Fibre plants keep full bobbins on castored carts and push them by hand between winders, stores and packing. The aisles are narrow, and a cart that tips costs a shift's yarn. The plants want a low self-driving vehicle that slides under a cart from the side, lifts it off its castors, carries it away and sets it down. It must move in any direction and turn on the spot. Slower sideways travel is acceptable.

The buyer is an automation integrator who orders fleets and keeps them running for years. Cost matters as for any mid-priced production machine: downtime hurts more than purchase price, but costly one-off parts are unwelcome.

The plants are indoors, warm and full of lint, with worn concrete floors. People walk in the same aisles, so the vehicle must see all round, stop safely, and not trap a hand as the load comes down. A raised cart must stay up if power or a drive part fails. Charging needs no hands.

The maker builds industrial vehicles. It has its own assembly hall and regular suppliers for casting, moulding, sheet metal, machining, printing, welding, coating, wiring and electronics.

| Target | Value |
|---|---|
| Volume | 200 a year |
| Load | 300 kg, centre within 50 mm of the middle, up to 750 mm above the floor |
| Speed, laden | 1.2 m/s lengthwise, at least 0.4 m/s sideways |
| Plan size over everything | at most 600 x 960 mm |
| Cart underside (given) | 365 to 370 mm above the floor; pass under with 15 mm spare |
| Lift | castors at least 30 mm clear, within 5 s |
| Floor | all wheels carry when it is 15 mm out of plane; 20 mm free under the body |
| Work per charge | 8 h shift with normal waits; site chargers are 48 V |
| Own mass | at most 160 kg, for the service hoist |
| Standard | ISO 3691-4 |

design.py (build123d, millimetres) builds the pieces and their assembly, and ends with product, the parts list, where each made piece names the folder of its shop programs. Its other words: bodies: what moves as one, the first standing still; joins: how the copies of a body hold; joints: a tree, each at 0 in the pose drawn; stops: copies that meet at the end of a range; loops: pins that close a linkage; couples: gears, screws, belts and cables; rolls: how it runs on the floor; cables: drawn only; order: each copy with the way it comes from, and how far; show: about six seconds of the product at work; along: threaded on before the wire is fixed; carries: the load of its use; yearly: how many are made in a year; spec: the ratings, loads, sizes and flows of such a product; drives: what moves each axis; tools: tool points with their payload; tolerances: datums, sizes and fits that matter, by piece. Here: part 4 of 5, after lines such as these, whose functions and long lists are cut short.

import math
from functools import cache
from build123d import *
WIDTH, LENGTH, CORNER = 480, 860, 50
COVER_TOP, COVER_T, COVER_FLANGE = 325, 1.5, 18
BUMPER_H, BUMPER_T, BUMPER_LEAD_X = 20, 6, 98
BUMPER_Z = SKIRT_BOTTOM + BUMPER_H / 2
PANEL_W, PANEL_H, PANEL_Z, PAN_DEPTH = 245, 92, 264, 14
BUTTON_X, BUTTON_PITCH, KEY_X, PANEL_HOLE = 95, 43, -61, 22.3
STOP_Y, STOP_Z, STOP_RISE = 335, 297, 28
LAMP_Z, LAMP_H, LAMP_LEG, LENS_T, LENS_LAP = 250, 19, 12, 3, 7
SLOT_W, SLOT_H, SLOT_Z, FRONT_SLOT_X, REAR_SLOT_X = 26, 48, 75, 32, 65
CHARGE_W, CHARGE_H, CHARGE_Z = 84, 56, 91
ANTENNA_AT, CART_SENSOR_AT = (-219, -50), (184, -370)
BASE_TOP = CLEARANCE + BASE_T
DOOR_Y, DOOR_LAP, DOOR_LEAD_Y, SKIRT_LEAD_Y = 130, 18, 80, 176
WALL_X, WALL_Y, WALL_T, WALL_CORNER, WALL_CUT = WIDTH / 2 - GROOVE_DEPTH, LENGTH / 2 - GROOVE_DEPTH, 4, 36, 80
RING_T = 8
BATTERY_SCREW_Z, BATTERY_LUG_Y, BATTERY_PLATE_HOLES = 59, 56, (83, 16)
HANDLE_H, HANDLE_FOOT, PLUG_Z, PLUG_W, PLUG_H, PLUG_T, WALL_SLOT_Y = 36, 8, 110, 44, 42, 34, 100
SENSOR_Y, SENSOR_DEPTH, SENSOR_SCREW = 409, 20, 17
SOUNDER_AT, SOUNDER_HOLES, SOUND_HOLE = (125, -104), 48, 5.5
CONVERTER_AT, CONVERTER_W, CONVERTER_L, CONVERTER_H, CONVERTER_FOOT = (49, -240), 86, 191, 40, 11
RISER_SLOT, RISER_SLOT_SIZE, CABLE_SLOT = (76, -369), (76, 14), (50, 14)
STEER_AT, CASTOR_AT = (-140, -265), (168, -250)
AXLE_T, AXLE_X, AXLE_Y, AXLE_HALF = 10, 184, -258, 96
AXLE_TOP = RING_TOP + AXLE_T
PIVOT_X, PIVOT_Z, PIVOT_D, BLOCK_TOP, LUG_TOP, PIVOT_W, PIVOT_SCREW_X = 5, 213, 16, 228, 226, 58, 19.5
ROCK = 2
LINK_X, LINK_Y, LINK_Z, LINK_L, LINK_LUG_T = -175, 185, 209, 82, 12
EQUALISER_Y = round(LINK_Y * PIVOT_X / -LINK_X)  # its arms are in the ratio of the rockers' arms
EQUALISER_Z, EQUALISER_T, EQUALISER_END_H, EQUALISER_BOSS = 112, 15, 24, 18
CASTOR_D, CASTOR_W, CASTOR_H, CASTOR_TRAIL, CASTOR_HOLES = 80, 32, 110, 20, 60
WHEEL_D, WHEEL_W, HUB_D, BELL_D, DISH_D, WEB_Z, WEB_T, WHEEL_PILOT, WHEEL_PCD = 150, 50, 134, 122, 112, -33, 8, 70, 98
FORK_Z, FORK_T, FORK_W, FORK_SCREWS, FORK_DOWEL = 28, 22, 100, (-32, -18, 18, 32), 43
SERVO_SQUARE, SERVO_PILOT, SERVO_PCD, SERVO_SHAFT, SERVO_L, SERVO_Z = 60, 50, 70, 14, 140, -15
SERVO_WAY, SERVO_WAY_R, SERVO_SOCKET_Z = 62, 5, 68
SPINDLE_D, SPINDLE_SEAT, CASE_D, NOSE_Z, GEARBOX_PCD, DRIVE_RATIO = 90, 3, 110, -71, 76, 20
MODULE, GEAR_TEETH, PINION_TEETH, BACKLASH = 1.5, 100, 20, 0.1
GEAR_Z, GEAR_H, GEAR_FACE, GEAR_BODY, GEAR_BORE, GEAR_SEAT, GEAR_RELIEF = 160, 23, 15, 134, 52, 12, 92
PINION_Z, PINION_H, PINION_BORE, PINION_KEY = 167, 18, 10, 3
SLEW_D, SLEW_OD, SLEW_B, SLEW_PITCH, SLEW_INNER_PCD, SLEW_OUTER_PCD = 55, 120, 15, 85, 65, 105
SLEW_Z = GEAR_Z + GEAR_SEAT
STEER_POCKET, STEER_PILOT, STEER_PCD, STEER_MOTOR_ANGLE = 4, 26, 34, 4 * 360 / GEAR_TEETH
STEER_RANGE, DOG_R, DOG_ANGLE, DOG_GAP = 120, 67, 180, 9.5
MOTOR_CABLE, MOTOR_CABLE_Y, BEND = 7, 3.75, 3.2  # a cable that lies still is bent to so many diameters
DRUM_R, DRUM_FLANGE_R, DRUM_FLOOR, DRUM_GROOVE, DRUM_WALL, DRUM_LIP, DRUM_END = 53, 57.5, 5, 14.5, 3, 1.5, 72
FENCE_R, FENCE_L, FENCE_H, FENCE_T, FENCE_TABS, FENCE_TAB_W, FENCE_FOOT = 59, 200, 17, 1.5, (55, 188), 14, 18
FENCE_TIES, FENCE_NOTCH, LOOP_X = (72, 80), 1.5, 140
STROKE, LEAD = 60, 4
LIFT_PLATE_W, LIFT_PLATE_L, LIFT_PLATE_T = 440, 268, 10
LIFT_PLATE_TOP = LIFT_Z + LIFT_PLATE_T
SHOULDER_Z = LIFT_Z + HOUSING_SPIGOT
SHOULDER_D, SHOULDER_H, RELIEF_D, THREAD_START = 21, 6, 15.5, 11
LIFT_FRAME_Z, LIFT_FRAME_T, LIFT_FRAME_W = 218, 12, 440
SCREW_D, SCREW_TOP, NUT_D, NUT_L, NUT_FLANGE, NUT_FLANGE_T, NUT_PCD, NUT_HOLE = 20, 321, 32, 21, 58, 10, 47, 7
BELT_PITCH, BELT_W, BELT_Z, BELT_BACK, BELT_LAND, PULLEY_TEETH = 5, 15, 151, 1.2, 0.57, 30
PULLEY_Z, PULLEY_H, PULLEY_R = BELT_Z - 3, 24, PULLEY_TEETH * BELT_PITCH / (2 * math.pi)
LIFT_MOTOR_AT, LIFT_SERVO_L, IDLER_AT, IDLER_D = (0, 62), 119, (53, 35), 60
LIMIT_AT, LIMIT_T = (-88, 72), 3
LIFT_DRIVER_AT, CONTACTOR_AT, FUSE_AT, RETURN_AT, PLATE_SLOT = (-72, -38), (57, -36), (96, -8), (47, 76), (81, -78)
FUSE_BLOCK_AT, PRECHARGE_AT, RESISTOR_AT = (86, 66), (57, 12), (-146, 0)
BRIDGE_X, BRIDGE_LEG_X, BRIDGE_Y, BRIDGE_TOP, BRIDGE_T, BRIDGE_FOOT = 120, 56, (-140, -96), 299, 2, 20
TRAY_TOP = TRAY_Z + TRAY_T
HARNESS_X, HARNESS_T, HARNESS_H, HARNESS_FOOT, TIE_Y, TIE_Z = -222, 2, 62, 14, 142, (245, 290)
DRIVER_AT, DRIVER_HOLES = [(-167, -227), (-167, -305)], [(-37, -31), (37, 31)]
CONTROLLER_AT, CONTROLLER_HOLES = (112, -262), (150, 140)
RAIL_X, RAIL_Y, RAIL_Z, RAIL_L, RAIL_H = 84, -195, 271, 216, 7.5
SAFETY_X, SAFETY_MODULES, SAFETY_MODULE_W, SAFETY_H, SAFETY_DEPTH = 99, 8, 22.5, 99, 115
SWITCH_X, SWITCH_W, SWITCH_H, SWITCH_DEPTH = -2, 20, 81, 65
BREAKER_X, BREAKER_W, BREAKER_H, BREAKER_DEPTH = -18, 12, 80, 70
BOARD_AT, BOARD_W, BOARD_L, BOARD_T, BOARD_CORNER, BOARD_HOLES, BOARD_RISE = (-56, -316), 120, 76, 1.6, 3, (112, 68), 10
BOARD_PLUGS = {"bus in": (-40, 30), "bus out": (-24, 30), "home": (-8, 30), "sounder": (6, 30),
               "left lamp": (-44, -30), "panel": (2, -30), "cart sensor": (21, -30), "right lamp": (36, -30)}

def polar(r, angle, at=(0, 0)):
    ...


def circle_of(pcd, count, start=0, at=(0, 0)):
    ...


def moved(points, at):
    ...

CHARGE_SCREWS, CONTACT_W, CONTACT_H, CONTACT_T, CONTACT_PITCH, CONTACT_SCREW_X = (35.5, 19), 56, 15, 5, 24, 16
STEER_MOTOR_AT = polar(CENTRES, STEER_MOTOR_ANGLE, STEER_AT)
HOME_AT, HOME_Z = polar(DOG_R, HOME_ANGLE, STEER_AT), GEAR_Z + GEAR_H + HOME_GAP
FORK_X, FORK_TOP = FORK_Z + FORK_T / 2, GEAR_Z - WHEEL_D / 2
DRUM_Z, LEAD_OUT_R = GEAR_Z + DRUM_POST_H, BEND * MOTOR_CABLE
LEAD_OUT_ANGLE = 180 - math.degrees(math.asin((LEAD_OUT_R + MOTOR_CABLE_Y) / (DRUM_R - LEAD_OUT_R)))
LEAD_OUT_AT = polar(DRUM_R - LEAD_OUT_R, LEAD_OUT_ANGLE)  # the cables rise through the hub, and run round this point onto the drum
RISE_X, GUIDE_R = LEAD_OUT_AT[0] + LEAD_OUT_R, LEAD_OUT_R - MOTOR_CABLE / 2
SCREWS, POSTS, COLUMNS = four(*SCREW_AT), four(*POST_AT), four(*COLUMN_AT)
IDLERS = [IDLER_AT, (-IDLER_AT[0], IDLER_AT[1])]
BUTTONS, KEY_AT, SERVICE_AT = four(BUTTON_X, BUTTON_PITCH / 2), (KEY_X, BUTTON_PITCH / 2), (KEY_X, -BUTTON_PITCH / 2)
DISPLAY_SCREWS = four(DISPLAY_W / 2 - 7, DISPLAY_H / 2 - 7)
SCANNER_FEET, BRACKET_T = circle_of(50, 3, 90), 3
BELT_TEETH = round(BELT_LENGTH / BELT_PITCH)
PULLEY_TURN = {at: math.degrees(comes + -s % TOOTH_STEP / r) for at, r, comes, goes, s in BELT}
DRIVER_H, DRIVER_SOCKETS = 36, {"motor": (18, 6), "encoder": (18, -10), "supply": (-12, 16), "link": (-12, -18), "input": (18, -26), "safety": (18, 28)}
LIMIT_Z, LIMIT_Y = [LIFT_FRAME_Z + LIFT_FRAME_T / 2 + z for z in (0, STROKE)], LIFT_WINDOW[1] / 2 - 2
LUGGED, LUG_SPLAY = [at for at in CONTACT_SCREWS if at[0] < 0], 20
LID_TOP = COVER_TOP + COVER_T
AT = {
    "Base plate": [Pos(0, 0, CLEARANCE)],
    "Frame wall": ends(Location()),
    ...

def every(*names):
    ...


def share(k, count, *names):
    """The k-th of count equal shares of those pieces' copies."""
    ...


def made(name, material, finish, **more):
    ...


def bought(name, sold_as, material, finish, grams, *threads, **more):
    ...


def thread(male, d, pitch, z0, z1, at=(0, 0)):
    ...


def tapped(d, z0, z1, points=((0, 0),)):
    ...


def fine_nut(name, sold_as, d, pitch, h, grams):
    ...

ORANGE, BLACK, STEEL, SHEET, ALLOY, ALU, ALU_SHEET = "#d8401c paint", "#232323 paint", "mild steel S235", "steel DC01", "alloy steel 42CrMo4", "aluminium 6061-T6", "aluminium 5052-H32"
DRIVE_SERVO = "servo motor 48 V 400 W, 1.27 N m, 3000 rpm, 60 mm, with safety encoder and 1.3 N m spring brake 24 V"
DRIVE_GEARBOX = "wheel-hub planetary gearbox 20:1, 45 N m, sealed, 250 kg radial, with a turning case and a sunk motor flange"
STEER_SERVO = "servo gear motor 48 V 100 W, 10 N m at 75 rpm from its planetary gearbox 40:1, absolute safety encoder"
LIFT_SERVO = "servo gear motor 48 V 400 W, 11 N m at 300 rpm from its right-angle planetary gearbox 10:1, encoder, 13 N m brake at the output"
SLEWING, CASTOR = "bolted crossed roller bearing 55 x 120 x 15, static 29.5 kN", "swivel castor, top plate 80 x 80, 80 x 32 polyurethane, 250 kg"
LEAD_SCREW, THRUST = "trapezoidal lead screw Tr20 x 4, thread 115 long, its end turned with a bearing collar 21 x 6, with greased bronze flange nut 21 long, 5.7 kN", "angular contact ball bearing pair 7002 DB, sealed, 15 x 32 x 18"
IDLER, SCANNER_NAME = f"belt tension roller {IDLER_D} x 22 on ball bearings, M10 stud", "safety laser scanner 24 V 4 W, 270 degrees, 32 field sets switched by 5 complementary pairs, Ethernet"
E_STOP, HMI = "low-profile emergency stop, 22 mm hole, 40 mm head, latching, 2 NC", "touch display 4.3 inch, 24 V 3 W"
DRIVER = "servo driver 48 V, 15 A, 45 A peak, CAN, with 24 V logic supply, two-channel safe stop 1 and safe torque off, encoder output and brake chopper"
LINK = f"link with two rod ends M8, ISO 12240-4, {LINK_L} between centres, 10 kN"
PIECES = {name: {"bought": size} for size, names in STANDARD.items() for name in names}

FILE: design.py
for entry in [
    *[made(name, STEEL, ORANGE) for name in ("Base plate", "Frame wall", "Top ring", "Bulkhead", "Cross rib", "Stop pad", "Equaliser plate", "Ledge", "Front sensor plate", "Rear sensor plate")],
    *[made(name, STEEL, "zinc steel") for name in ("Pivot block", "Rocker lug", "Link lug", "Equaliser", "Castor riser", "Cable guard", "Pulley spacer", "Stop washer", "Limit bracket", "Battery plate", "Harness rail", "Rail bracket")],
    *[made(name, ALLOY, "blackened steel") for name in ("Steering gear", "Steering pinion", "Pivot pin", "Equaliser pin")],
    *[made(name, ALU, "aluminium") for name in ("Fork", "Slewing hub", "Lift plate", "Lift frame", "Bearing housing", "Post collar")],
    *[made(name, SHEET, ORANGE) for name in ("Front skirt", "Rear skirt", "Side door", "Front cover", "Rear cover")],
    *[made(name, SHEET, "#a82c12 paint") for name in ("Panel pan", "Camera pan")],
    made("Rocker", STEEL, "zinc steel", threads=[thread(False, 8, 1, 0, AXLE_T, HOME_AT)]),
    made("Wheel hub", "steel C45", "blackened steel"),
    made("Tread", "TPU", "#b8862b rubber"),
    made("Guide post", "hardened shaft steel", "ground steel"),
    made("Column", "stainless steel 303", "stainless steel"),
    made("Buffer ring", "rubber NBR", "black rubber"),
    made("Cable drum", "PA12", "#e4e2dc plastic"),
    made("Loop fence", SHEET, "zinc steel"),
    made("Wiper", "felt", "grey felt"),
    made("Deck", ALU, "#3a3a3a paint"),
    made("Deck pad", "rubber NBR", "#575654 rubber"),
    made("Top cover", ALU_SHEET, BLACK),
    *[made(name, ALU_SHEET, "aluminium") for name in ("Tray", "Cable bridge")],
    made("Scanner bracket", STEEL, BLACK),
    made("Lamp lens", "acrylic", "#d5dde2 plastic"),
    made("Charge block", "acetal (POM)", "black plastic"),
    *[made(name, "copper", "nickel") for name in ("Charge contact", "Contact sleeve")],
    made("IO board", "FR4", "green"),
    made("Rocker stop", STEEL, "zinc steel"),
    made("Castor stop", STEEL, "zinc steel"),
    bought("Rocker buffer", "rubber buffer 20 x 15, M6 stud", "rubber", "black rubber", 12, thread(True, 6, 1, -10, 0)),
    *[bought(name, "flanged composite bush 16 x 18 x 17, flange 24", "bronze", "bronze", 9) for name in ("Pivot bush", "Equaliser bush")],
    bought("Equaliser washer", "thick washer DIN 7349 M8, 21 x 4", "steel", "zinc steel", 9),
    bought("Link", LINK, "steel", "zinc steel", 80),
    bought("Link ball", LINK, "bearing steel", "chrome", 10),
    bought("Castor plate", CASTOR, "steel", "zinc steel", 420),
    bought("Castor fork", CASTOR, "steel", "zinc steel", 480),
    bought("Castor wheel", CASTOR, "polyurethane", "#b8862b rubber", 600),
    bought("Slewing outer ring", SLEWING, "bearing steel", "ground steel", 631),
    bought("Slewing inner ring", SLEWING, "bearing steel", "ground steel", 369, *tapped(5, SLEW_B, 0, circle_of(SLEW_INNER_PCD, 8, 22.5))),
    bought("Home switch", "inductive proximity switch M8 x 1, 24 V", "brass", "nickel", 12, thread(True, 8, 1, 2, 28)),
    fine_nut("Home switch nut", "sensor nut M8 x 1", 8, 1, 4, 3),
    bought("Steering motor", STEER_SERVO, "aluminium", "black paint", 850, *tapped(4, 0, 9, circle_of(STEER_PCD, 4, 45))),
    bought("Steering shaft", STEER_SERVO, "steel", "bright steel", 60, *tapped(4, -28.5, -17)),
    bought("Pinion washer", "penny washer M4, 16 x 1", "steel", "zinc steel", 1.5),
    bought("Drive motor", DRIVE_SERVO, "aluminium", "black paint", 1400),
    bought("Drive rotor", DRIVE_SERVO, "steel", "bright steel", 400),
    bought("Gearbox housing", DRIVE_GEARBOX, "steel", "blackened steel", 1500, *tapped(5, SERVO_Z, SERVO_Z - 11, circle_of(SERVO_PCD, 4, 45)),
           *tapped(6, FORK_Z + SPINDLE_SEAT, FORK_Z + SPINDLE_SEAT - 14, circle_of(GEARBOX_PCD, 4))),
    bought("Gearbox input", DRIVE_GEARBOX, "steel", "bright steel", 70),
    bought("Gearbox output", DRIVE_GEARBOX, "steel", "bright steel", 1700, *tapped(5, WEB_Z, WEB_Z + 11, circle_of(WHEEL_PCD, 8, 22.5))),
    bought("Lift shim", "pack of slotted shims 35 x 30 for M8, 1 thick, in steps of 0.05", "stainless steel", "stainless steel", 7),
    bought("Thrust bearing outer ring", THRUST, "bearing steel", "ground steel", 36),
    bought("Thrust bearing inner ring", THRUST, "bearing steel", "ground steel", 26),
    bought("Lead screw", LEAD_SCREW, "steel", "bright steel", 330, thread(True, SCREW_D, LEAD, THREAD_START, SCREW_TOP - SHOULDER_Z), thread(True, 12, 1, PULLEY_Z - SHOULDER_Z - 8, PULLEY_Z - SHOULDER_Z + 1)),
    bought("Lead nut", LEAD_SCREW, "bronze", "bronze", 250, thread(False, SCREW_D, LEAD, -NUT_FLANGE_T, NUT_L - NUT_FLANGE_T), *tapped(6, 0, -NUT_FLANGE_T, circle_of(NUT_PCD, 4, 45))),
    bought("Safety nut", "bronze safety nut Tr20 x 4, 22 long, flange 58 x 6 with eight holes, its thread turned with 1.2 of axial play", "bronze", "bronze", 175),
    bought("Screw pulley", f"timing pulley HTD 5M with a short hub, {PULLEY_H} long, {PULLEY_TEETH} teeth, 15 mm belt, bore 15, keyway", "aluminium", "aluminium", 85),
    bought("Motor pulley", f"timing pulley HTD 5M with a short hub, {PULLEY_H} long, {PULLEY_TEETH} teeth, 15 mm belt, bore 14, keyway", "aluminium", "aluminium", 87),
    bought("Pulley lock nut", "self-locking shaft nut M12 x 1, 6 high", "steel", "blackened steel", 8, thread(False, 12, 1, 0, 6)),
    bought("Pulley key", "parallel key DIN 6885 B 5 x 5 x 18", "steel", "bright steel", 3.5),
    bought("Belt", f"timing belt HTD 5M, 15 wide, polyurethane with steel cords, endless, {BELT_TEETH * BELT_PITCH} long, {BELT_TEETH} teeth", "rubber", "black rubber", 95, flexible=True),
    bought("Idler stud", IDLER, "steel", "zinc steel", 90, thread(True, 10, 1.5, 0, 27)),
    bought("Idler roller", IDLER, "aluminium", "aluminium", 190),
    bought("Lift motor", LIFT_SERVO, "aluminium", "black paint", 3000),
    bought("Lift shaft", LIFT_SERVO, "steel", "bright steel", 220, *tapped(5, PULLEY_Z - LIFT_PLATE_TOP + 0.5, PULLEY_Z - LIFT_PLATE_TOP + 14)),
    bought("Pulley washer", "penny washer M5, 20 x 1.2", "steel", "zinc steel", 3),
    bought("Linear bush", "flanged linear plain bearing 16 x 28 x 37, with a polymer liner, 0.1 of play, 2 kN", "aluminium", "aluminium", 60),
    bought("Limit switch", "inductive proximity switch M12 x 1, 24 V, senses all metals at 4 mm", "brass", "nickel", 25, thread(True, 12, 1, 2, 41)),
    fine_nut("Limit switch nut", "sensor nut M12 x 1", 12, 1, 4, 4),
    bought("Battery", "lithium battery 48 V 30 Ah, 1440 Wh, in a steel case, with protection, thermistor, CAN and a 25 A fuse in its charge port", "steel", "#2b4f86 paint", 13000,
           *[{"male": False, "d": 6, "pitch": 1, "from": [WALL_X, y, BATTERY_SCREW_Z - BASE_TOP], "to": [WALL_X - 12, y, BATTERY_SCREW_Z - BASE_TOP]} for y in (-BATTERY_LUG_Y, BATTERY_LUG_Y)]),
    bought("Battery plug", "keyed battery plug with a locking lever, 2 x 100 A, 2 x 30 A and 6 signal pins", "pa6", "grey plastic", 90),
    bought("Battery handle", "bridge handle, 112 between its holes, 36 high, for M6", "aluminium", "black paint", 85),
    bought("Contactor", "contactor 48 V 100 A, coil 24 V, with mirror contact", "pa6", "black plastic", 190),
    bought("Precharge unit", "precharge unit 48 V, 22 ohm and relay, 24 V input", "pa6", "grey plastic", 45),
    bought("Fuse block", "fuse block 58 V, two feeds, with fuses 3 x 30 A and 10 A", "pa6", "black plastic", 80),
    bought("Brake resistor", "brake resistor 5 ohm 100 W, in a flat aluminium case", "aluminium", "aluminium", 110),
    bought("Fuse", "fuse 58 V 60 A in a bolt-down holder", "pa6", "grey plastic", 70),
    bought("Return post", "insulated power post M8, 100 A", "pa6", "black plastic", 40),
    *[bought(name, f"edge grommet strip for {t} mm plate, {length} long", "rubber EPDM", "black rubber", 4)
      for name, t, length in (("Riser grommet", RING_T, 168), ("Wall grommet", WALL_T, 115), ("Plate grommet", LIFT_PLATE_T, 115))],
    *[bought(name, "cable tie 3.6 x 140, nylon, 180 N", "pa6", "black plastic", 0.6, flexible=True) for name in ("Cable tie", "Bridge tie", "Drum tie", "Fence tie")],
    bought("Cable clip", "self-adhesive clip for a 3 mm cable", "pa6", "black plastic", 0.7),
    bought("Cable lug", "ring lug M5 for 6 mm2, tinned copper", "copper", "tin", 2.5),
    bought("Contact washer", "conical spring washer DIN 6796 M5, 5.3 x 11 x 1.2", "spring steel", "zinc steel", 0.7),
    bought("Lift driver", DRIVER, "aluminium", "#30343a paint", 260),
    bought("Servo driver", DRIVER, "aluminium", "#30343a paint", 260),
    bought("Sounder", "voice sounder 24 V 3 W", "abs", "black plastic", 110),
    *[bought(name, "male-female hexagon standoff M5 x 40 + 6", "steel", "zinc steel", 16, thread(True, 5, 0.8, -6, 0), *tapped(5, 40, 29)) for name in ("Tray post", "Drum post")],
    bought("Board post", "male-female hexagon standoff M3 x 10 + 4", "brass", "brass", 2, thread(True, 3, 0.5, -4, 0), *tapped(3, 10, 3)),
    bought("Controller", "fanless SLAM controller 24 V 18 W, with inertial sensor, CAN, Ethernet and Wi-Fi", "aluminium", "#8a8f96 paint", 950),
    bought("DIN rail", f"top-hat rail EN 60715, 35 x 7.5, {RAIL_L} long", "steel", "zinc steel", 72),
    bought("Converter", "enclosed DC converter 48 V to 24 V, 8.4 A, 200 W, 191 x 86 x 40, on screwed feet", "aluminium", "aluminium", 950),
    bought("Safety controller", "modular safety controller 24 V, PL e, 8 modules, 180 x 99 x 115: 28 inputs, 4 safety edge inputs, 4 encoder inputs, 12 safe outputs of 2 A, 16 signal outputs, CAN, rail clip",
           "pc", "yellow plastic", 1200),
    bought("Network switch", "Ethernet switch, 5 ports, 24 V 2 W, rail clip", "pc", "#35506e plastic", 150),
    bought("Circuit breaker", "electronic circuit breaker 24 V, four channels of 3 A, with 0 V terminals, rail clip", "pa6", "grey plastic", 60),
    bought("Safety scanner", SCANNER_NAME, "aluminium", "#1a1a1a paint", 330, *tapped(4, 0, 8, SCANNER_FEET)),
    bought("Scanner window", SCANNER_NAME, "pc", "#0c0c0c plastic", 90),
    bought("Photoelectric sensor", "safety photoelectric sensor 24 V, background suppression, two safe outputs", "abs", "#1c1612 plastic", 35),
    bought("Bumper", "safety edge 20 x 6, self-adhesive, 1050 long, two-wire, with a through lead", "rubber EPDM", "black rubber", 170),
    bought("Door bumper", "safety edge 20 x 6, self-adhesive, 259 long, two-wire, with the 8k2 end resistor", "rubber EPDM", "black rubber", 42),
    bought("Deck switch", "flat safety contact mat, cut to a ring 24 x 3, self-adhesive, switches at 20 N, two-wire, with the 8k2 end resistor", "rubber EPDM", "black rubber", 220),
    bought("Lamp", "RGB LED strip in silicone, 24 V 1.5 W, self-adhesive", "silicone", "white plastic", 6),
    bought("Display", HMI, "abs", "#2a2a2c plastic", 190, *tapped(3, 0, 6, DISPLAY_SCREWS)),
    bought("Screen", HMI, "glass", "#3f6688 plastic", 14),
    bought("Button", "stainless push button with ring light and plug, M22 x 1, 24 V", "stainless steel", "stainless steel", 28, thread(True, 22, 1, -26, 0)),
    bought("Key switch", "key switch 22 mm, three positions (off, run, tow), 24 V 3 A", "zinc", "#27323f plastic", 45, thread(True, 22, 1, -26, 0)),
    bought("Service socket", "hybrid panel socket 22 mm with cap: Ethernet, and 24 V 4 A for the brakes' rescue feed", "pa6", "black plastic", 18, thread(True, 22, 1, -22, 0)),
    bought("Camera", "docking camera in a 22 mm barrel, 24 V 2 W, Ethernet", "aluminium", "#121212 paint", 45, thread(True, 22, 1, -28, 0)),
    fine_nut("Panel nut", "panel nut M22 x 1", 22, 1, 3, 4),
    bought("Docking eye", "infrared docking sensor M12, 24 V", "pa6", "black plastic", 8, thread(True, 12, 1, -16, 0)),
    fine_nut("Docking eye nut", "panel nut M12 x 1", 12, 1, 3, 2),
    bought("Emergency stop body", E_STOP, "pa6", "#e8a818 plastic", 14, thread(True, 22, 1.5, -13, -0.5)),
    bought("Emergency stop head", E_STOP, "pa6", "red plastic", 14),
    bought("Emergency stop nut", E_STOP, "pa6", "grey plastic", 4, thread(False, 22, 1.5, 0, 6)),
    bought("Emergency stop contacts", E_STOP, "pa6", "grey plastic", 28),
    bought("Antenna", "Wi-Fi puck antenna, M12 stud", "abs", "#e6dcb8 plastic", 22, thread(True, 12, 1, -8, 0)),
    fine_nut("Antenna nut", "panel nut M12 x 1", 12, 1, 3, 2),
    bought("Cart sensor", "diffuse light sensor M18 x 1, 24 V", "brass", "nickel", 45, thread(True, 18, 1, -30, 0)),
    fine_nut("Cart sensor nut", "sensor nut M18 x 1", 18, 1, 4, 7),
]:
    PIECES |= entry

UP, DOWN = [0, 0, 1], [0, 0, -1]
END_NAMES = ("front", "rear")
BODIES = {"frame": [], "lift": every("Lift frame", "Lead nut", "Safety nut", "Nut screw", "Linear bush", "Bush screw", "Column", "Column screw", "Deck", "Deck screw", "Deck pad"),
          "equaliser": every("Equaliser", "Equaliser bush") + share(1, 2, "Link ball", "Link screw, thread lock"),
          "lift motor": every("Lift shaft", "Motor pulley", "Pulley washer", "Pulley screw, thread lock")}
JOINTS = [{"name": "lift", "type": "slide", "on": "frame", "moves": "lift", "at": [0, 0, LIFT_FRAME_Z], "axis": UP, "range": [0, STROKE]},
          {"name": "equaliser", "type": "hinge", "on": "frame", "moves": "equaliser", "at": [LINK_X, EQUALISER_Y, EQUALISER_Z], "axis": [1, 0, 0]}]
COUPLES, LOOPS = [], []
# 11 N m at 300 rpm, a belt of 95 % and screws of 40 % give the lift 6.5 kN at 20 mm/s; its peak is a limit set in the driver.
DRIVES = [{"joint": "lift", "by": ["Lift motor-1", "Lift shaft-1"], "rated": 6000, "peak": 9000, "speed": 20, "brake": True}]


def hinge(name, on, at, axis, **more):
    JOINTS.append({"name": name, "type": "hinge", "on": on, "moves": name, "at": list(at), "axis": axis, **more})


for k, end in enumerate(END_NAMES):
    s, carrier, n = 1 - 2 * k, f"{end} rocker", k + 1
    BODIES |= {carrier: share(k, 2, "Rocker", "Rocker lug", "Lug screw", "Pivot bush", "Link lug", "Castor riser", "Riser screw", "Riser nut", "Castor plate", "Castor screw", "Slewing inner ring", "Inner ring screw",
                              "Slewing hub", "Steering stop", "Home switch", "Home switch nut", "Steering motor", "Steering motor screw", "Loop fence", "Fence screw", "Fence tie") + share(k, 4, "Link ball", "Link screw, thread lock"),
               f"{end} link": [f"Link-{n}"]}
    # The rockers have no spring or drive: the floor under the four wheels sets them, and only an uneven floor moves them.
    hinge(carrier, "frame", (s * PIVOT_X, s * AXLE_Y, PIVOT_Z), [0, 1, 0], range=[-ROCK, ROCK], holds_by="load")
    JOINTS.append({"name": f"{end} link", "type": "ball", "on": carrier, "moves": f"{end} link", "at": [LINK_X, -s * LINK_Y, LINK_Z], "axis": UP})
    LOOPS.append({"between": [f"{end} link", "equaliser"], "at": [LINK_X, -s * LINK_Y, LINK_Z - LINK_L], "type": "ball"})
    BODIES |= {f"{end} steering": share(k, 2, "Steering gear", "Slewing outer ring", "Outer ring screw", "Steering dog", "Fork", "Cable guard", "Guard screw, thread lock", "Drum post", "Cable drum", "Drum screw", "Drum tie",
                                        "Fork screw", "Fork dowel", "Drive motor", "Drive motor screw", "Gearbox housing", "Gearbox screw"),
               f"{end} wheel": share(k, 2, "Wheel hub", "Tread", "Wheel screw", "Gearbox output"),
               f"{end} rotor": share(k, 2, "Drive rotor", "Gearbox input"),
               f"{end} pinion": share(k, 2, "Steering shaft", "Steering pinion", "Pinion washer", "Pinion screw, thread lock"),
               f"{end} castor": [f"Castor fork-{n}"], f"{end} castor wheel": [f"Castor wheel-{n}"]}
    hinge(f"{end} steering", carrier, (s * STEER_AT[0], s * STEER_AT[1], SLEW_Z), UP, range=[-STEER_RANGE, STEER_RANGE])  # the dog meets a stop screw 2 degrees further on
    hinge(f"{end} pinion", carrier, (s * STEER_MOTOR_AT[0], s * STEER_MOTOR_AT[1], PINION_Z), UP)
    hinge(f"{end} wheel", f"{end} steering", (s * STEER_AT[0], s * STEER_AT[1], WHEEL_D / 2), [1, 0, 0])
    hinge(f"{end} rotor", f"{end} steering", (s * (STEER_AT[0] + FORK_X), s * STEER_AT[1], WHEEL_D / 2), [1, 0, 0])
    hinge(f"{end} castor", carrier, (s * CASTOR_AT[0], s * CASTOR_AT[1], CASTOR_H - 15), UP)
    hinge(f"{end} castor wheel", f"{end} castor", (s * CASTOR_AT[0], s * CASTOR_AT[1] + CASTOR_TRAIL, CASTOR_D / 2), [1, 0, 0])
    COUPLES += [{"follows": f"{end} pinion", "drive": f"{end} steering", "ratio": -GEAR_TEETH / PINION_TEETH, "between": [f"Steering pinion-{n}", f"Steering gear-{n}"]},
                {"follows": f"{end} rotor", "drive": f"{end} wheel", "ratio": DRIVE_RATIO, "between": [f"Gearbox input-{n}", f"Gearbox output-{n}"], "unit": True}]
    DRIVES += [{"joint": f"{end} steering", "by": [f"Steering motor-{n}", f"Steering shaft-{n}"], "rated": 40, "peak": 80, "speed": 90},
               # The top speed of 1.2 m/s takes the servo 2 % over its rated 3000 rpm, where it gives a little less than its rated torque
               {"joint": f"{end} wheel", "by": [f"Drive motor-{n}", f"Drive rotor-{n}"], "rated": 22, "peak": 45, "speed": 917, "brake": True}]
for n, at in enumerate(SCREWS, 1):
    BODIES[f"screw {n}"] = share(n - 1, 4, "Lead screw", "Thrust bearing inner ring", "Pulley spacer", "Screw pulley", "Pulley key", "Pulley lock nut")
    hinge(f"screw {n}", "frame", (*at, SHOULDER_Z), UP)
    COUPLES.append({"follows": f"screw {n}", "drive": "lift", "ratio": -360 / LEAD, "between": [f"Lead screw-{n}", f"Lead nut-{n}"], "unit": True})
COUPLES += [{"follows": f"screw {n}", "drive": "screw 1", "between": [f"Screw pulley-{n}", "Screw pulley-1"], "belt": "Belt-1"} for n in (2, 3, 4)]
for n, s in ((1, -1), (2, 1)):
    BODIES[f"stop button {n}"] = [f"Emergency stop head-{n}"]
    JOINTS.append({"name": f"stop button {n}", "type": "slide", "on": "frame", "moves": f"stop button {n}", "at": [s * WIDTH / 2, STOP_Y, STOP_Z], "axis": [-s, 0, 0], "range": [0, 5],
                   "holds_by": [f"Emergency stop head-{n}", f"Emergency stop body-{n}"]})
hinge("lift motor", "frame", (*LIFT_MOTOR_AT, LIFT_PLATE_TOP), UP)
COUPLES.append({"follows": "lift motor", "drive": "screw 1", "between": ["Motor pulley-1", "Screw pulley-1"], "belt": "Belt-1"})
for n, at in enumerate(IDLERS, 1):
    BODIES[f"idler {n}"] = [f"Idler roller-{n}"]
    hinge(f"idler {n}", "frame", (*at, BELT_Z), UP)
    COUPLES.append({"follows": f"idler {n}", "drive": "lift motor", "between": [f"Idler roller-{n}", "Motor pulley-1"], "belt": "Belt-1", "crossed": True})


def paired(a, b, how):
    """Each copy of a with the copy of b that it lies on."""
    return [[c, every(b)[k * len(AT[b]) // len(AT[a])], how] for k, c in enumerate(every(a))]


JOINS = [  # MIG fillet welds on the frame, TIG tacks on the pans
    *paired("Frame wall", "Base plate", "weld"), *paired("Frame wall", "Top ring", "weld"), *paired("Bulkhead", "Base plate", "weld"), *paired("Cross rib", "Top ring", "weld"),
    *[[c, wall, "weld"] for c in every("Bulkhead", "Cross rib") for wall in every("Frame wall")], *paired("Ledge", "Frame wall", "weld"),
    *[[c, "Frame wall-2", "weld"] for c in every("Stop pad")], *paired("Stop pad", "Cross rib", "weld"), ["Frame wall-1", "Frame wall-2", "weld"],
    ["Equaliser plate-1", "Frame wall-1", "weld"], *paired("Link lug", "Rocker", "weld"),
    *paired("Front sensor plate", "Base plate", "weld"), *paired("Rear sensor plate", "Base plate", "weld"),
    *paired("Panel pan", "Front cover", "weld"), *paired("Camera pan", "Rear cover", "weld"),
    *paired("Tread", "Wheel hub", "overmould"),
    # Bushes and dowels are drawn at the size of their H7 holes; they are sold over size
    *paired("Pivot bush", "Rocker lug", "press"), *paired("Equaliser bush", "Equaliser", "press"), *paired("Fork dowel", "Fork", "press"),
    *paired("Pivot pin", "Pivot block", "press"),
    *[[c, f"Guide post-{k % 4 + 1}", "press"] for k, c in enumerate(every("Buffer ring"))],  # rubber, stretched over the post by hand
    *paired("Deck pad", "Deck", "glue"), *paired("Deck switch", "Top cover", "glue"), *paired("Wiper", "Top cover", "glue"), *paired("Lamp", "Lamp lens", "glue"),
    *[[c, f"{end.title()} cover-1", how] for k, end in enumerate(END_NAMES) for name, how in (("Lamp lens", "glue"), ("Clinch nut", "press")) for c in share(k, 2, name)],
    ["Bumper-1", "Front skirt-1", "glue"], ["Bumper-2", "Rear skirt-1", "glue"],
    *paired("Door bumper", "Side door", "glue"), *paired("Cable clip", "Front cover", "glue"), *paired("Cable tie", "Harness rail", "tie"), *paired("Bridge tie", "Cable bridge", "tie"),
    *paired("Drum tie", "Cable drum", "tie"), *paired("Fence tie", "Loop fence", "tie"),
    *[[c, "DIN rail-1", "clamp"] for c in every("Safety controller", "Network switch", "Circuit breaker")],
]


def put(copies, way=None, travel=60):
    return {"put": list(copies), **({"from": list(way), "travel": travel} if way else {})}


def aside(name, steps, way=None, travel=60):
    """Builds a group on the bench, then fits it."""
    return [{"group": name, "steps": steps}, put([f"@{name}"], way, travel)]


def axle_steps(k):
    end, inward, outward = END_NAMES[k], [1 - 2 * k, 0, 0], [2 * k - 1, 0, 0]
    of = lambda *names: share(k, 2, *names)
    unit = [put(of("Fork")), put(of("Fork dowel"), UP, 20), put(of("Steering gear"), UP, 30), put(of("Fork screw"), UP, 40),
            put(of("Cable guard"), DOWN, 20), put(of("Guard screw, thread lock"), DOWN, 20), put(of("Drum post"), UP, 40),
            put(of("Gearbox housing", "Gearbox input", "Gearbox output"), outward, 120), put(of("Gearbox screw"), inward, 60),
            put(of("Drive motor", "Drive rotor"), inward, 110), put(of("Drive motor screw"), inward, 160),
            *aside(f"{end} wheel", [put(of("Wheel hub")), put(of("Tread")) | {"in_place": "poured"}], outward, 120), put(of("Wheel screw"), outward, 40),  # the tread is injected over the hub
            put(of("Slewing outer ring", "Slewing inner ring"), UP, 30), put(of("Outer ring screw", "Steering dog"), UP, 30), put(of("Slewing hub"), UP, 20)]
    return [put(of("Rocker")), put(of("Link lug"), UP, 20),  # welded, then plated
            put(of("Steering stop"), DOWN, 20), put(of("Steering motor", "Steering shaft"), UP), put(of("Steering motor screw"), DOWN, 40),
            put(of("Steering pinion"), DOWN, 30), put(of("Pinion washer"), DOWN, 10), put(of("Pinion screw, thread lock"), DOWN, 20),
            *aside(f"{end} steer-drive unit", unit, DOWN), put(of("Inner ring screw"), UP, 40), put(of("Home switch"), UP, 30), put(of("Home switch nut"), UP, 40),
            put(of("Rocker lug"), UP, 30), put(of("Lug screw"), UP, 40), *pivot_steps(2 * k), *pivot_steps(2 * k + 1)]


def link_steps(k):
    """The link goes on the equaliser while there is room for a key; the rocker is lowered past it."""
    return [put([f"Link-{k + 1}", f"Link ball-{k + 1}", f"Link ball-{k + 3}"], UP, 120), put([f"Link screw, thread lock-{k + 3}"], [0, 2 * k - 1, 0], 30)]


def loop_steps(k):
    of = lambda *names: share(k, 2, *names)
    return [put([f"Link screw, thread lock-{k + 1}"], [0, 2 * k - 1, 0], 40), put(of("Cable drum"), UP, 130), put(of("Drum screw"), UP, 30),
            put(of("Loop fence"), UP, 130), put(of("Fence screw"), UP, 30), put(of("Drum tie", "Fence tie")) | {"in_place": "tied"}]


def pivot_steps(k):
    way = [0, (-1, 1, 1, -1)[k], 0]
    of = lambda *names: share(k, 4, *names)
    return [put(of("Pivot bush"), way, 30), *aside(f"pivot {k + 1}", [put(of("Pivot block")), put(of("Pivot pin"), [-v for v in way], 30)], way, 30)]


def castor_steps(k):
    """With the frame on a stand: the riser goes in through the wall's arch and up to its rocker, the castor through the base plate."""
    of, out = lambda *names: share(k, 2, *names), [200 * (1 - 2 * k), 0, 0]
    return [{"put": of("Castor riser"), "path": [[0, 0, -50], out]}, {"put": share(2 * k, 4, "Riser nut"), "path": [[0, 0, -45], out]}, put(of("Riser screw"), UP, 30),
            {"put": share(2 * k + 1, 4, "Riser nut"), "path": [[0, 0, 12], out]}, put(of("Castor plate", "Castor fork", "Castor wheel"), DOWN, 120), put(of("Castor screw"), DOWN, 120)]


def spindle_steps(k):
    of = lambda *names: share(k, 4, *names)
    return [*aside(f"bearing block {k + 1}", [put(of("Bearing housing")), put(of("Thrust bearing outer ring", "Thrust bearing inner ring"), UP, 30)], DOWN, 30)]


def cover_steps(k):
    end, out, into = END_NAMES[k].title(), [0, 2 * k - 1, 0], [0, 1 - 2 * k, 0]
    steps = [put([f"{end} cover-1"]), put(share(k, 2, "Clinch nut"), DOWN, 10), put([("Panel pan-1", "Camera pan-1")[k]], into, 30)]
    for n, x in ((2 * k + 1, 1 - 2 * k), (2 * k + 2, 2 * k - 1)):
        steps += [put([f"Lamp lens-{n}"], [x, into[1], 0], 30), put([f"Lamp-{n}"], [x, into[1], 0], 30)]
    if k == 0:
        return steps + [put(every("Cable clip"), [-1, 0, 0], 20), put(every("Display", "Screen"), out), put(every("Display screw"), into, 30), put(every("Button", "Key switch", "Service socket"), out), put(every("Panel nut")[:-1], into, 40)]
    steps += [put(every("Camera", "Docking eye"), out), put(every("Panel nut")[-1:] + every("Docking eye nut"), into, 40)]
    for n, x in ((1, -1), (2, 1)):
        steps += [put([f"Emergency stop body-{n}", f"Emergency stop head-{n}"], [x, 0, 0], 30), put([f"Emergency stop nut-{n}"], [-x, 0, 0], 30), put([f"Emergency stop contacts-{n}"], [-x, 0, 0], 30)]
    return steps


def end_steps(k):
    end, s = END_NAMES[k], 1 - 2 * k
    of = lambda *names: share(k, 2, *names)
    scanner = [put(of("Scanner bracket")), put(of("Safety scanner", "Scanner window"), UP, 90), put(of("Scanner screw, thread lock"), DOWN, 20)]
    rail = [put(every("Rail bracket")), put(every("DIN rail"), [0, 1, 0], 20), put(every("DIN rail screw, thread lock"), [0, 1, 0], 20),
            put(every("Safety controller"), [-1, 0, 0], 220), put(every("Network switch"), [1, 0, 0], 60), put(every("Circuit breaker"), [1, 0, 0], 30)]
    brains = [put(every("Controller"), UP), put(every("Controller screw, thread lock"), UP)] if k == 0 else [*aside("rail", rail, UP), put(every("Rail bracket screw"), UP, 100)]
    tray = [put(of("Tray")), put(of("Board post"), UP, 20), put(of("IO board"), UP, 20), put(of("Board screw"), UP, 20), put(of("Servo driver"), UP), put(of("Driver screw, thread lock"), UP), *brains]
    return [put(of("Photoelectric sensor"), [0, -s, 0], 40), put(of("Sensor screw"), [0, -s, 0], 40),
            *aside(f"{end} scanner", scanner, [s, -s, 0], 130), put(of("Bracket screw, thread lock"), [s, -s, 0], 100),
            put(of("Tray post"), UP), *aside(f"{end} tray", tray, UP, 120)]


CARRIAGE = [put(every("Lift frame")), put(every("Linear bush"), DOWN), put(every("Bush screw"), DOWN, 30), put(every("Column"), UP, 30), put(every("Column screw"), DOWN, 40)]
LIFT = [put(every("Lift plate")), put(every("Plate grommet"), UP, 20), *[step for k in range(4) for step in spindle_steps(k)], put(every("Housing screw"), DOWN, 40),
        put(every("Guide post"), UP, 20), put(every("Post screw, thread lock"), DOWN, 30), put(every("Post collar"), UP, 130), put(share(0, 2, "Buffer ring"), UP, 130),
        *[put(share(k, 2, "Idler stud", "Idler roller"), DOWN) for k in range(2)], put(every("Idler washer"), UP, 30), put(every("Idler nut"), UP, 30),
        put(every("Limit bracket"), UP, 30), put(every("Limit bracket screw, thread lock"), UP, 100), put(share(0, 2, "Limit switch nut"), [0, -1, 0], 20),
        put(every("Limit switch"), [0, 1, 0]), put(share(1, 2, "Limit switch nut"), [0, 1, 0], 40),
        put(every("Lift driver", "Contactor", "Fuse", "Return post", "Fuse block", "Precharge unit", "Brake resistor"), UP, 100),
        put(every("Power screw, thread lock"), UP, 100), put(every("Lift motor", "Lift shaft"), UP, 100), put(every("Lift motor screw"), UP, 100),
        *[put(share(k, 4, "Lead screw", "Lead nut"), UP, 70) for k in range(4)],
        *aside("carriage", CARRIAGE, UP, 190), put(every("Safety nut"), UP, 110), put(every("Nut screw"), UP, 110),  # tightened now, when the bearings have centred the nuts
        put(share(1, 2, "Buffer ring"), UP, 30), put(every("Stop washer"), UP, 30), put(every("Stop washer screw, thread lock"), UP, 30), put(every("Pulley spacer"), DOWN, 40),
        *[put([f"Pulley key-{n}"], [*polar(1, PULLEY_TURN[at]), 0], 10) for n, at in enumerate(SCREWS, 1)],
        put(every("Screw pulley", "Motor pulley"), DOWN), put(every("Pulley lock nut", "Pulley washer"), DOWN, 20), put(every("Pulley screw, thread lock"), DOWN, 20),
        put(every("Belt")) | {"in_place": "wound"}]  # endless: laid over the pulleys with the idler slack and the frame level, then tensioned
CHARGER = [put(every("Charge block")), put(every("Contact sleeve"), [0, -1, 0], 30), put(every("Charge contact"), [0, 1, 0], 20), put(every("Contact screw"), [0, 1, 0], 50),
           put(every("Cable lug"), [0, -1, 0], 20), put(every("Contact washer"), [0, -1, 0], 20), put(every("Contact nut"), [0, -1, 0], 20)]
PACK = [put(every("Battery")), put(every("Battery plate"), [1, 0, 0], 20), put(every("Battery handle"), [1, 0, 0], 20), put(every("Battery screw, thread lock"), [1, 0, 0])]
LID = [put(every("Top cover")), put(every("Wiper"), DOWN, 10), put(every("Deck switch"), UP, 10), put(every("Antenna", "Cart sensor"), UP), put(every("Antenna nut", "Cart sensor nut"), DOWN)]
ORDER = [
    put(every("Base plate")), put(["Frame wall-1"], UP, 170), put(["Frame wall-2"], UP, 170), put(every("Bulkhead"), UP, 170), put(every("Front sensor plate", "Rear sensor plate"), UP, 170),
    put(every("Cross rib"), UP), put(every("Stop pad"), UP), put(every("Equaliser plate"), [-1, 0, 0], 30), put(every("Ledge"), UP), put(every("Top ring"), UP, 20),
    # The frame is now welded, tapped and coated; each upper cover is coated once its pan is welded in.
    put(every("Riser grommet"), UP, 20), put(every("Wall grommet"), [1, 0, 0], 20), put(every("Rocker buffer"), UP, 40), put(every("Sounder"), [0, 0, 1], 200), put(every("Sounder screw"), UP, 200),
    {"put": every("Converter"), "path": [[0, 0, 42], [350, 0, 0]]}, {"put": every("Converter screw"), "path": [[0, 0, 50], [350, 0, 0]]},
    {"group": "equaliser", "steps": [put(every("Equaliser")), put(every("Equaliser bush"), [-1, 0, 0], 30)]}, {"put": ["@equaliser"], "path": [[0, 0, -13], [0, -620, 0]]},
    put(every("Equaliser pin"), [1, 0, 0], 40), put(every("Equaliser washer"), [-1, 0, 0], 20), put(every("Equaliser screw, thread lock"), [-1, 0, 0], 30),
    *link_steps(0), *link_steps(1), *aside("front axle", axle_steps(0), UP, 240), *aside("rear axle", axle_steps(1), UP, 240), put(every("Block screw"), UP),
    put(every("Rocker stop"), UP, 30), put(every("Rocker stop screw"), UP, 40),
    *castor_steps(0), *castor_steps(1), *loop_steps(0), *loop_steps(1),
    put(every("Castor stop"), UP, 30), put(every("Castor stop screw"), UP, 40),  # the rear one would bar the way to its link's upper screw
    put(every("Lift shim"), UP, 20), *aside("lift", LIFT, UP, 200), put(every("Lift bolt"), UP, 140), put(every("Cable bridge"), UP, 130), put(every("Bridge screw, thread lock"), UP, 130),
    *aside("battery", PACK, [1, 0, 0], 450), put(every("Battery plate screw, thread lock"), [1, 0, 0]),
    *aside("charge block", CHARGER, [0, 1, 0]), put(every("Charge block screw"), [0, 1, 0], 40), *end_steps(0), *end_steps(1),
    put(every("Harness rail"), UP), put(every("Tray screw, thread lock"), UP), put(every("Cable tie", "Bridge tie")) | {"in_place": "tied"},  # the harness is laid before the ties close
    put(every("Battery plug"), [1, 0, 0]),
    put(every("Front skirt"), [0, -1, 0], 450), put(every("Rear skirt"), [0, 1, 0], 450),
    *[put([c for c, at in zip(every("Skirt screw, thread lock"), AT["Skirt screw, thread lock"]) if at.position.X * s > 0], [s, 0, 0], 20) for s in (-1, 1)],
    put(["Bumper-1"], [0, -1, 0], 450), put(["Bumper-2"], [0, 1, 0], 450),
    *[put(share(k, 2, name), [1 - 2 * k, 0, 0], 20) for name in ("Side door", "Door screw", "Door bumper") for k in range(2)],
    *aside("front cover", cover_steps(0), [0, -1, 0], 450), *aside("rear cover", cover_steps(1), [0, 1, 0], 450), put(every("Cover screw, thread lock"), UP, 150),
    *aside("top cover", LID, UP), put(every("Top cover screw, thread lock"), UP, 20), put(every("Deck"), UP, 30), put(every("Deck screw"), UP, 40), put(every("Deck pad"), UP, 20),
]


def cable(d, colour, *corners, end=0):
    """A cable through these corners. A corner may name its body, and then a radius of its own; end 1 turns the route to the rear."""
    points = [Vector((1 - 2 * end) * c[0], (1 - 2 * end) * c[1], c[2]) for c in corners]
    bodies = [c[3] if len(c) > 3 else "frame" for c in corners]
    radii = [c[4] if len(c) > 4 else BEND * d for c in corners]
    ways = [(b - a).normalized() for a, b in zip(points, points[1:])]
    through = [(bodies[0], points[0], ways[0])]
    for body, r, at, comes, goes in zip(bodies[1:], radii[1:], points[1:], ways, ways[1:]):
        run = r * math.tan(math.radians(comes.get_angle(goes)) / 2)
        if (at - comes * run - through[-1][1]).length > 0.05:
            through.append((body, at - comes * run, comes))
        through.append((body, at + goes * run, goes))
    through.append((bodies[-1], points[-1], ways[-1]))
    return {"d": d, "finish": f"{colour} rubber", "through": [[body, [round(v, 2) for v in at], [round(v, 3) for v in way]] for body, at, way in through]}


def round_about(centre, r, start, end, z, body):
    """The corners of a level arc, anticlockwise."""
    count = math.ceil((end - start) / 70)
    step = (end - start) / count
    return [(*polar(r / math.cos(math.radians(step / 2)), start + step * (k + 0.5), centre), z, body, r) for k in range(count)]


def into(x, y, z, height):
    """The last two corners of a cable that drops into an upright socket."""
    return (x, y, height), (x, y, z)


def to_driver(k, socket, height, pin=(0, 0)):
    return into(*moved(moved([pin], DRIVER_SOCKETS[socket]), DRIVER_AT[k])[0], TRAY_TOP + DRIVER_H, height)


def to_lift_driver(socket, height, pin=(0, 0)):
    x, y = moved([pin], DRIVER_SOCKETS[socket])[0]
    return into(LIFT_DRIVER_AT[0] - y, LIFT_DRIVER_AT[1] + x, LIFT_PLATE_TOP + DRIVER_H, height)


def to_board(plug, height, pin=(0, 0)):
    return into(*moved(moved([pin], BOARD_PLUGS[plug]), BOARD_AT)[0], TRAY_TOP + BOARD_RISE + BOARD_T + 1, height)


def to_battery(pin, height):
    """Down through the lift plate, along the front of the battery's bay, out through the wall, and into the plug."""
    (x, z), y, out = BATTERY_LEADS[pin], PLATE_SLOT[1], WALL_X + 25
    return (x, y, height), (x, y, z), (165, -WALL_SLOT_Y, z), (out, -WALL_SLOT_Y, z), (out, -PLUG_W / 2, z)


def over(end, x, d):
    """Outward across the front (-1) or the rear (1) bridge, lying on it."""
    return [(x, end * y, BRIDGE_TOP + d / 2) for y in (108, 142)]


def at_rear(corners):
    return [(-x, -y, z) for x, y, z in corners]


def riser(x, low, high):
    """Through the wall's window and up through the top ring's grommet."""
    return (x, -402.5, low), (x, RISER_SLOT[1], low), (x, RISER_SLOT[1], high)

def from_lug(z):
    """Out of a charging contact's lug, and past its other screw."""
    way = [polar(r, math.copysign(LUG_SPLAY, z - CHARGE_Z), (-CONTACT_SCREW_X, z)) for r in (20, 45)]
    return [(x, 11.5 - SENSOR_Y, height) for x, height in way]


def to_safety(x, y, z):
    """The last two corners of a cable into the safety controller's terminals."""
    return (x, y, z), (x, RAIL_Y - RAIL_H - SAFETY_DEPTH, z)


def to_switch(y, z):
    return (SWITCH_X, y, z), (SWITCH_X, RAIL_Y - RAIL_H - SWITCH_DEPTH, z)


def to_breaker(y, z, pin=0):
    return (BREAKER_X + pin, y, z), (BREAKER_X + pin, RAIL_Y - RAIL_H - BREAKER_DEPTH, z)


def trunk(x, z):
    """The end of a run along the harness rail: it sinks under the stop button, and turns into the safety controller."""
    return (TRUNK_X, 200, z), (TRUNK_X, 338, z - 5), *at_rear(to_safety(x, -338, z - 5))


def from_converter(x, rise_x, height):
    """Out of the converter's end, and up through the riser."""
    y, z = CONVERTER_AT[1] - CONVERTER_L / 2, BASE_TOP + CONVERTER_H - 14
    return (x, y, z), (rise_x, RISER_SLOT[1], z), (rise_x, RISER_SLOT[1], height)


def from_sensor(k, s, height):
    """From the left (-1) or the right (1) photoelectric sensor of end k up through the riser."""
    x, low = s * (FRONT_SLOT_X, REAR_SLOT_X)[k], 132.5 + 4.5 * s
    return (x, -419, SLOT_Z + SLOT_H / 2 - 1.5), (x, -419, low), *riser(75 - 3 * s, low, height)[k * s > 0:]


def drive_cable(k, n, colour, socket):
    """The lower (0) or the upper (1) of the pair: through fork, gear and hub, round the drum and the loop, and up to the inner driver."""
    steering, carrier, (x, y) = f"{END_NAMES[k]} steering", f"{END_NAMES[k]} rocker", STEER_AT
    lane, leg, in_gear, level = y + (1 - 2 * n) * MOTOR_CABLE_Y, FENCE_R - MOTOR_CABLE / 2, GEAR_Z + MOTOR_CABLE / 2, (n + 0.5) * MOTOR_CABLE
    on_drum, in_loop, rise_x, top = DRUM_Z + DRUM_FLOOR + level, AXLE_TOP + FENCE_NOTCH + level, x + FENCE_TIES[0] - 37 + level, 293 + 9 * n
    return cable(MOTOR_CABLE, colour, (x + SERVO_SOCKET_Z, lane, 117, steering), (x + SERVO_SOCKET_Z, lane, in_gear, steering), (x + RISE_X, lane, in_gear, steering), (x + RISE_X, lane, on_drum, steering),
                 *round_about(moved([LEAD_OUT_AT], STEER_AT)[0], LEAD_OUT_R, 0, LEAD_OUT_ANGLE, on_drum, steering), *round_about(STEER_AT, DRUM_R, LEAD_OUT_ANGLE, 270, on_drum, carrier),
                 (x + 30, y - DRUM_R, on_drum, carrier), (x + 110, y - leg, in_loop, carrier), *round_about((x + LOOP_X, y), leg, 270, 450, in_loop, carrier),
                 (rise_x, y + leg, in_loop, carrier), (rise_x, y + leg, top), *to_driver(0, socket, top), end=k)


def end_cables(k):
    carrier, (mx, my) = f"{END_NAMES[k]} rocker", STEER_MOTOR_AT
    return [
        drive_cable(k, 0, "orange", "motor"), drive_cable(k, 1, "green", "encoder"),
        cable(6, "orange", (mx, my - 30, 288, carrier), (mx, my - 59, 288, carrier), *to_driver(1, "motor", 292), end=k),
        cable(4, "black", (*HOME_AT, HOME_Z + 32, carrier), (*HOME_AT, 240, carrier), (-92, -262, 270), *to_board("home", 270), end=k),
        *[cable(5, colour, *to_driver(0, "supply", 290, (v, -3))[::-1], (v - 196, -250, 290), *to_driver(1, "supply", 290, (v, 0)), end=k) for colour, v in POLES],
        cable(4, "violet", *to_driver(0, "link", 301, (4, -3))[::-1], *to_driver(1, "link", 301, (-4, 3)), end=k),
        cable(5, "yellow", *to_driver(0, "safety", 287, (4, 0))[::-1], (-168, -238, 287), *to_driver(1, "safety", 287, (4, 3)), end=k),
        cable(3, "white", (-178, -423, LAMP_Z), (-160, -423, LAMP_Z), (-150, -380, 268), *to_board("left lamp", 268), end=k),
        cable(3, "white", (178, -423, LAMP_Z), (160, -423, LAMP_Z), (150, -378, 264), (30, -378, 264), *to_board("right lamp", 264), end=k),
        cable(4, "black", (*CART_SENSOR_AT, LID_TOP - 34), (*CART_SENSOR_AT, 270), (130, -376, 270), (20, -376, 270), *to_board("cart sensor", 270), end=k),
        cable(3, "yellow", *[(x, -y, BUMPER_Z) for x, y in ((WIDTH / 2, DOOR_LEAD_Y), (226, DOOR_LEAD_Y), (226, SKIRT_LEAD_Y), (WIDTH / 2, SKIRT_LEAD_Y))], end=k),
    ]


# Each cable is drawn from unit to unit, without its cores and most of its plugs and lugs
# Rails and what they feed
# 48 V, 60 A: battery -> plug -> fuse -> contactor -> fuse block, and back through the return post; red and black, 16 mm2 (70 A).
#   The key switch turns the battery's output on. Its one plug lies behind the right door, and pulling it isolates the pack.
#   The precharge unit bridges the contactor with 22 ohm for a second (2.5 A at most), so that it closes on charged drivers.
# 48 V, 3 x 30 A in 6 mm2 (37 A): fuse block -> front pair of drivers, rear pair, lift driver; each driver takes 15 A, 45 A peak.
#   Drive motors: power and brake (orange) and encoder (green) through the steering hub, from the inner driver of each tray.
#   Steering motors: one hybrid cable each from the outer driver. Lift motor and its brake, encoder and both limit switches: lift driver.
#   The lift driver's chopper holds the bus under 58 V with the brake resistor: 670 W, where a laden stop returns 310 J in a second.
# 48 V, 20 A charging in 6 mm2: the two rear contacts -> the battery's fused charge port, which stays dead until its management finds a charger.
# 24 V, 8 A (grey): fuse -> 10 A way of the fuse block (2.5 mm2) -> converter, which the base plate cools -> circuit breaker (1.5 mm2).
#   Its four channels of 3 A (0.5 mm2) feed: the safety controller's logic, with its sensors and the network switch; its outputs, with the towing feed; the rear I/O board;
#   and the controller, which feeds the front board. No core behind them is under 0.25 mm2.
#   Each I/O board: cart sensor, home switch and two lamps; the front one also buttons, key and sounder, the rear one the docking eyes.
#   Its two bus sockets are latching Micro-Fit, the others JST XH: sockets that take the same plug have the same pin-out.
# Safety circuit (yellow), all at the safety controller.
#   3 edge inputs: each end's bumper in series with one door's, and the deck switch. 4 encoder inputs: speed of both wheels and angle of both steerings, through their drivers.
#   10 safe outputs: safe stop 1 to the wheel drivers 2, safe torque off to the wheel and steering drivers 2 and to the lift driver 2, brakes 3, contactor 1.
#   11 signal outputs: precharge 1, and 5 complementary pairs that choose the field set of both scanners; a pair that reads alike turns the scanner's outputs off.
#   Field sets follow speed, direction and lift: long ones in the direction of travel, cut-outs for the legs of a raised cart, short ones under 0.3 m/s at a cart or the charger.
#   Over CAN it tells the controller the state of every input, and takes its requests for the docking fields, which it grants only under 0.3 m/s. It watches the speed limit for each direction.
#   Every stop is of category 1: scanner, bumper or stop button drops the safe stop 1 pair, the drivers run their ramp, and the safety controller watches it.
#   At standstill torque goes off and the brakes close; after a stop button or bumper the contactor opens as well.
#   The brakes close on the move only if the ramp or the supply fails: 1.6 m/s2, in which one wheel may skid under a tall cart.
#   The deck comes down with the lift driver held to a fifth of its rated torque (to half while it carries a cart), and at 5 mm/s over the last 25. The deck switch takes its torque off within 0.2 of travel;
#   the safety controller then allows only the way up, and the deck rises by itself.
# Towing: the key's third position stops the drives and feeds both wheel brakes directly, from the converter or from 24 V at the service socket.
# CAN (violet) joins controller, safety controller, boards, drivers and battery; Ethernet (blue) joins controller, switch, scanners, display, camera and service socket.
SOCKET_Z, SOCKET_BACK, SOCKET_FRONT = TRAY_TOP + 25, CONTROLLER_AT[1] + 67, CONTROLLER_AT[1] - 67
FUSE_IN, FUSE_OUT = [(FUSE_AT[0], FUSE_AT[1] + y, LIFT_PLATE_TOP + 34) for y in (-18, 18)]
CONTACTOR_IN, CONTACTOR_OUT = [(CONTACTOR_AT[0], CONTACTOR_AT[1] + y, LIFT_PLATE_TOP + 58) for y in (-9, 9)]
COIL, PRECHARGE_TOP = (CONTACTOR_AT[0] - 14, CONTACTOR_AT[1], LIFT_PLATE_TOP + 50), LIFT_PLATE_TOP + 28
WAYS = {name: (FUSE_BLOCK_AT[0] + x, FUSE_BLOCK_AT[1] + y, LIFT_PLATE_TOP + 30)
        for name, (x, y) in {"switched": (-10, -13), "live": (14, -13), "converter": (-16.5, 13), "front": (-5.5, 13), "lift": (5.5, 13), "rear": (16.5, 13)}.items()}
RETURN_STUD, POLES = (*RETURN_AT, LIFT_PLATE_TOP + 34), (("red", 4), ("black", -4))
BATTERY_LEADS = {"plus": (96, 125), "minus": (87, 116), "red": (79.5, 108.5), "black": (74, 103), "key": (69.5, 98), "link": (65, 94)}  # x in the lift plate, z at the plug
TRUNK_X, LEAD_X, OVER_SWITCH = HARNESS_X - HARNESS_T - 3, WIDTH / 2 - COVER_T - 4.5, 318
SCANNER_DATA, SCANNER_SAFETY = (164, -402, 120), [(164, -402, 111), (66, -409, 111)]
BUMPER_LEAD = [(BUMPER_LEAD_X, -LENGTH / 2, BUMPER_Z), (BUMPER_LEAD_X, -415, BUMPER_Z), (BUMPER_LEAD_X, -405, 96)]
CABLES = [
    *end_cables(0), *end_cables(1),
    # on the lift plate
    cable(8, "red", *to_battery("plus", 262)[::-1], *into(*FUSE_IN, 262)),
    cable(8, "black", *to_battery("minus", 262)[::-1], *into(*RETURN_STUD, 262)),
    cable(8, "red", *into(*FUSE_OUT, 286)[::-1], *into(*CONTACTOR_IN, 286)),
    cable(8, "red", *into(*CONTACTOR_OUT, 286)[::-1], *into(*WAYS["switched"], 286)),
    cable(5, "red", *into(*FUSE_OUT, 252)[::-1], *into(*WAYS["live"], 252)),
    cable(3, "red", *into(*CONTACTOR_IN, 272)[::-1], (45, -12, 272), *into(PRECHARGE_AT[0] - 7, PRECHARGE_AT[1], PRECHARGE_TOP, 272)),
    cable(3, "red", *into(*CONTACTOR_OUT, 270)[::-1], *into(PRECHARGE_AT[0] - 2, PRECHARGE_AT[1] - 7, PRECHARGE_TOP, 270)),
    cable(3, "yellow", *into(*COIL, 262)[::-1], *into(PRECHARGE_AT[0] - 8, PRECHARGE_AT[1] - 8, PRECHARGE_TOP, 262)),
    cable(5, "red", *into(*WAYS["lift"], 295)[::-1], (40, 10, 295), *to_lift_driver("supply", 295, (-4, -3))),
    cable(5, "black", *into(*RETURN_STUD, 295)[::-1], *to_lift_driver("supply", 295, (4, -3))),
    cable(4, "grey", (RESISTOR_AT[0] + 20, 14, 209), (-96, 14, 209), (-96, 14, 250), (-90, -20, 250), *to_lift_driver("supply", 250, (4, 3))),
    cable(7, "orange", (-38, -14, 274), *to_lift_driver("motor", 274)),
    cable(5, "green", (-38, -4, 263), *to_lift_driver("encoder", 263)),
    cable(4, "black", (LIMIT_AT[0], LIMIT_Y - 45, LIMIT_Z[0]), (LIMIT_AT[0], 30, LIMIT_Z[0]), (LIMIT_AT[0], 30, 252), *to_lift_driver("input", 252, (4, 0))),
    cable(4, "black", (LIMIT_AT[0], LIMIT_Y - 45, LIMIT_Z[1]), (LIMIT_AT[0], 25, LIMIT_Z[1]), *to_lift_driver("input", LIMIT_Z[1], (-4, 0))),
    cable(4, "violet", *to_lift_driver("link", 293)[::-1], *to_battery("link", 293)),
    # over the front bridge
    *[cable(5, colour, *into(*source, 309)[::-1], (v - 68, -32 - v, 309), *over(-1, v - 92, 5), *to_driver(0, "supply", 302, (v, 3)))
      for (colour, v), source in zip(POLES, (WAYS["front"], RETURN_STUD))],
    cable(4, "violet", *to_lift_driver("link", 302, (-5, 0))[::-1], *over(-1, -5, 4), (20, -172, 296), (112, -178, 290), (112, -178, SOCKET_Z), (112, SOCKET_BACK, SOCKET_Z)),
    cable(3, "grey", (KEY_X, -386, PANEL_Z + KEY_AT[1] + 5), (KEY_X, -368, 294), (2, -335, 308), (2, -165, 308), *over(-1, 2, 3)[::-1], *to_battery("key", 303)),
    # over the rear bridge
    cable(5, "red", *into(*WAYS["rear"], 302)[::-1], *over(1, 102, 5), (150, 180, 302), *at_rear(to_driver(0, "supply", 302, (4, 3)))),
    cable(5, "black", *into(*RETURN_STUD, 309)[::-1], (66, 90, 309), *over(1, 86, 5), (110, 172, 309), *at_rear(to_driver(0, "supply", 309, (-4, 3)))),
    cable(4, "violet", *to_lift_driver("link", 320, (5, 0))[::-1], (40, 92, 320), *over(1, 79, 4), (112, 204, 321), (181, 212, 321), *at_rear(to_driver(0, "link", 321, (-2, 3)))),
    *[cable(4, colour, *from_converter(x, x, z), (lane, y, z), (lane, -300, OVER_SWITCH), (lane, -175, OVER_SWITCH), *over(-1, lane, 4)[::-1], (lane - 12, -96 + v, 302), *at_rear(into(*source, 302)), end=1)
      for colour, source, x, y, z, lane, v in (("red", WAYS["converter"], 43, -366, 310, -25.5, 0), ("black", RETURN_STUD, 47.5, -361, 314, -21, 6))],
    *[cable(5, colour, *from_lug(z), *riser(x, z, OVER_SWITCH + 2), (x - 24, y, OVER_SWITCH + 2), (lane, y, OVER_SWITCH + 2), (lane, -175, OVER_SWITCH),
            *over(-1, lane, 5)[::-1], (lane - 4, -78, 315), *at_rear(to_battery(colour, 315)), end=1)
      for colour, x, y, z, lane in (("red", 89.5, -353, CHARGE_Z + CONTACT_PITCH / 2, -15.5), ("black", 95, -346, CHARGE_Z - CONTACT_PITCH / 2, -10))],
    *[cable(d, "yellow", *at_rear(into(*source, 305))[::-1], (lane - v, -80, 305), *over(-1, lane, d), (lane, -175, OVER_SWITCH), (lane, -280, OVER_SWITCH), (lane, y, 311), *to_safety(x, y, 311), end=1)
      for d, source, lane, v, x, y in ((4, COIL, -3, 0, 46, -342), (5, to_lift_driver("safety", 0)[1], 2.5, -10, 38, -336))],
    cable(4, "black", (*SOUNDER_AT, BASE_TOP + 32), (*SOUNDER_AT, 128), (94, -165, 128), (94, RISER_SLOT[1], 128), (94, RISER_SLOT[1], 300), (-20, -300, 300), *to_board("sounder", 268)),
    # trunks, tied to the harness rail
    cable(5, "grey", (87, SOCKET_BACK, 254), (87, -176.5, 248), (TRUNK_X, -176.5, 248), (TRUNK_X, 200, 248), (TRUNK_X, -RISER_SLOT[1], 243),
          *at_rear([(140, RISER_SLOT[1], 243), (110, -333, 243), (85, -333, 254), *to_breaker(-333, 254, 3)])),
    cable(5, "blue", (62, SOCKET_BACK, 256), (62, -176.5, 253), (TRUNK_X, -176.5, 253), (TRUNK_X, 200, 253), (TRUNK_X, 348, 248), (-120, 348, 252), *at_rear(to_switch(-348, 262))),
    cable(3, "yellow", *BUMPER_LEAD, *riser(60, 96, 232), (TRUNK_X, RISER_SLOT[1], 232), (TRUNK_X, -220, 257.2), *trunk(180, 257.2)),
    cable(6, "yellow", *SCANNER_SAFETY, *riser(66, 111, 238)[1:], (TRUNK_X, RISER_SLOT[1], 238), (TRUNK_X, -220, 262), *trunk(172, 262)),
    *[cable(4, "yellow", *from_sensor(0, s, high), (20, y, high), (TRUNK_X, y, high), (TRUNK_X, -220, z), *trunk(x, z))
      for s, high, y, x, z in ((1, 244, -364, 160, 267), (-1, 249, -362, 150, 271))],
    cable(3, "yellow", (-BUTTON_X - 4, -386, PANEL_Z + BUTTON_PITCH / 2), (-BUTTON_X - 4, -374, PANEL_Z + BUTTON_PITCH / 2), (TRUNK_X, -374, 274.7), *trunk(138, 274.7)),
    cable(5, "yellow", *to_driver(1, "safety", 291, (-4, -3))[::-1], (-186, -262, 282), (TRUNK_X, -262, 279), *trunk(128, 279)),
    cable(4, "yellow", (KEY_X - 5, -386, PANEL_Z + KEY_AT[1]), (KEY_X - 5, -366, PANEL_Z + KEY_AT[1]), (TRUNK_X, -366, 283.7), *trunk(116, 283.7)),
    # front
    cable(4, "violet", *to_board("bus out", 280)[::-1], (-120, -323, 286), *to_driver(1, "link", 286, (4, 0))),
    cable(5, "blue", SCANNER_DATA, *riser(84, 120, 292), (112, -350, 292), (112, -350, SOCKET_Z), (112, SOCKET_FRONT, SOCKET_Z)),
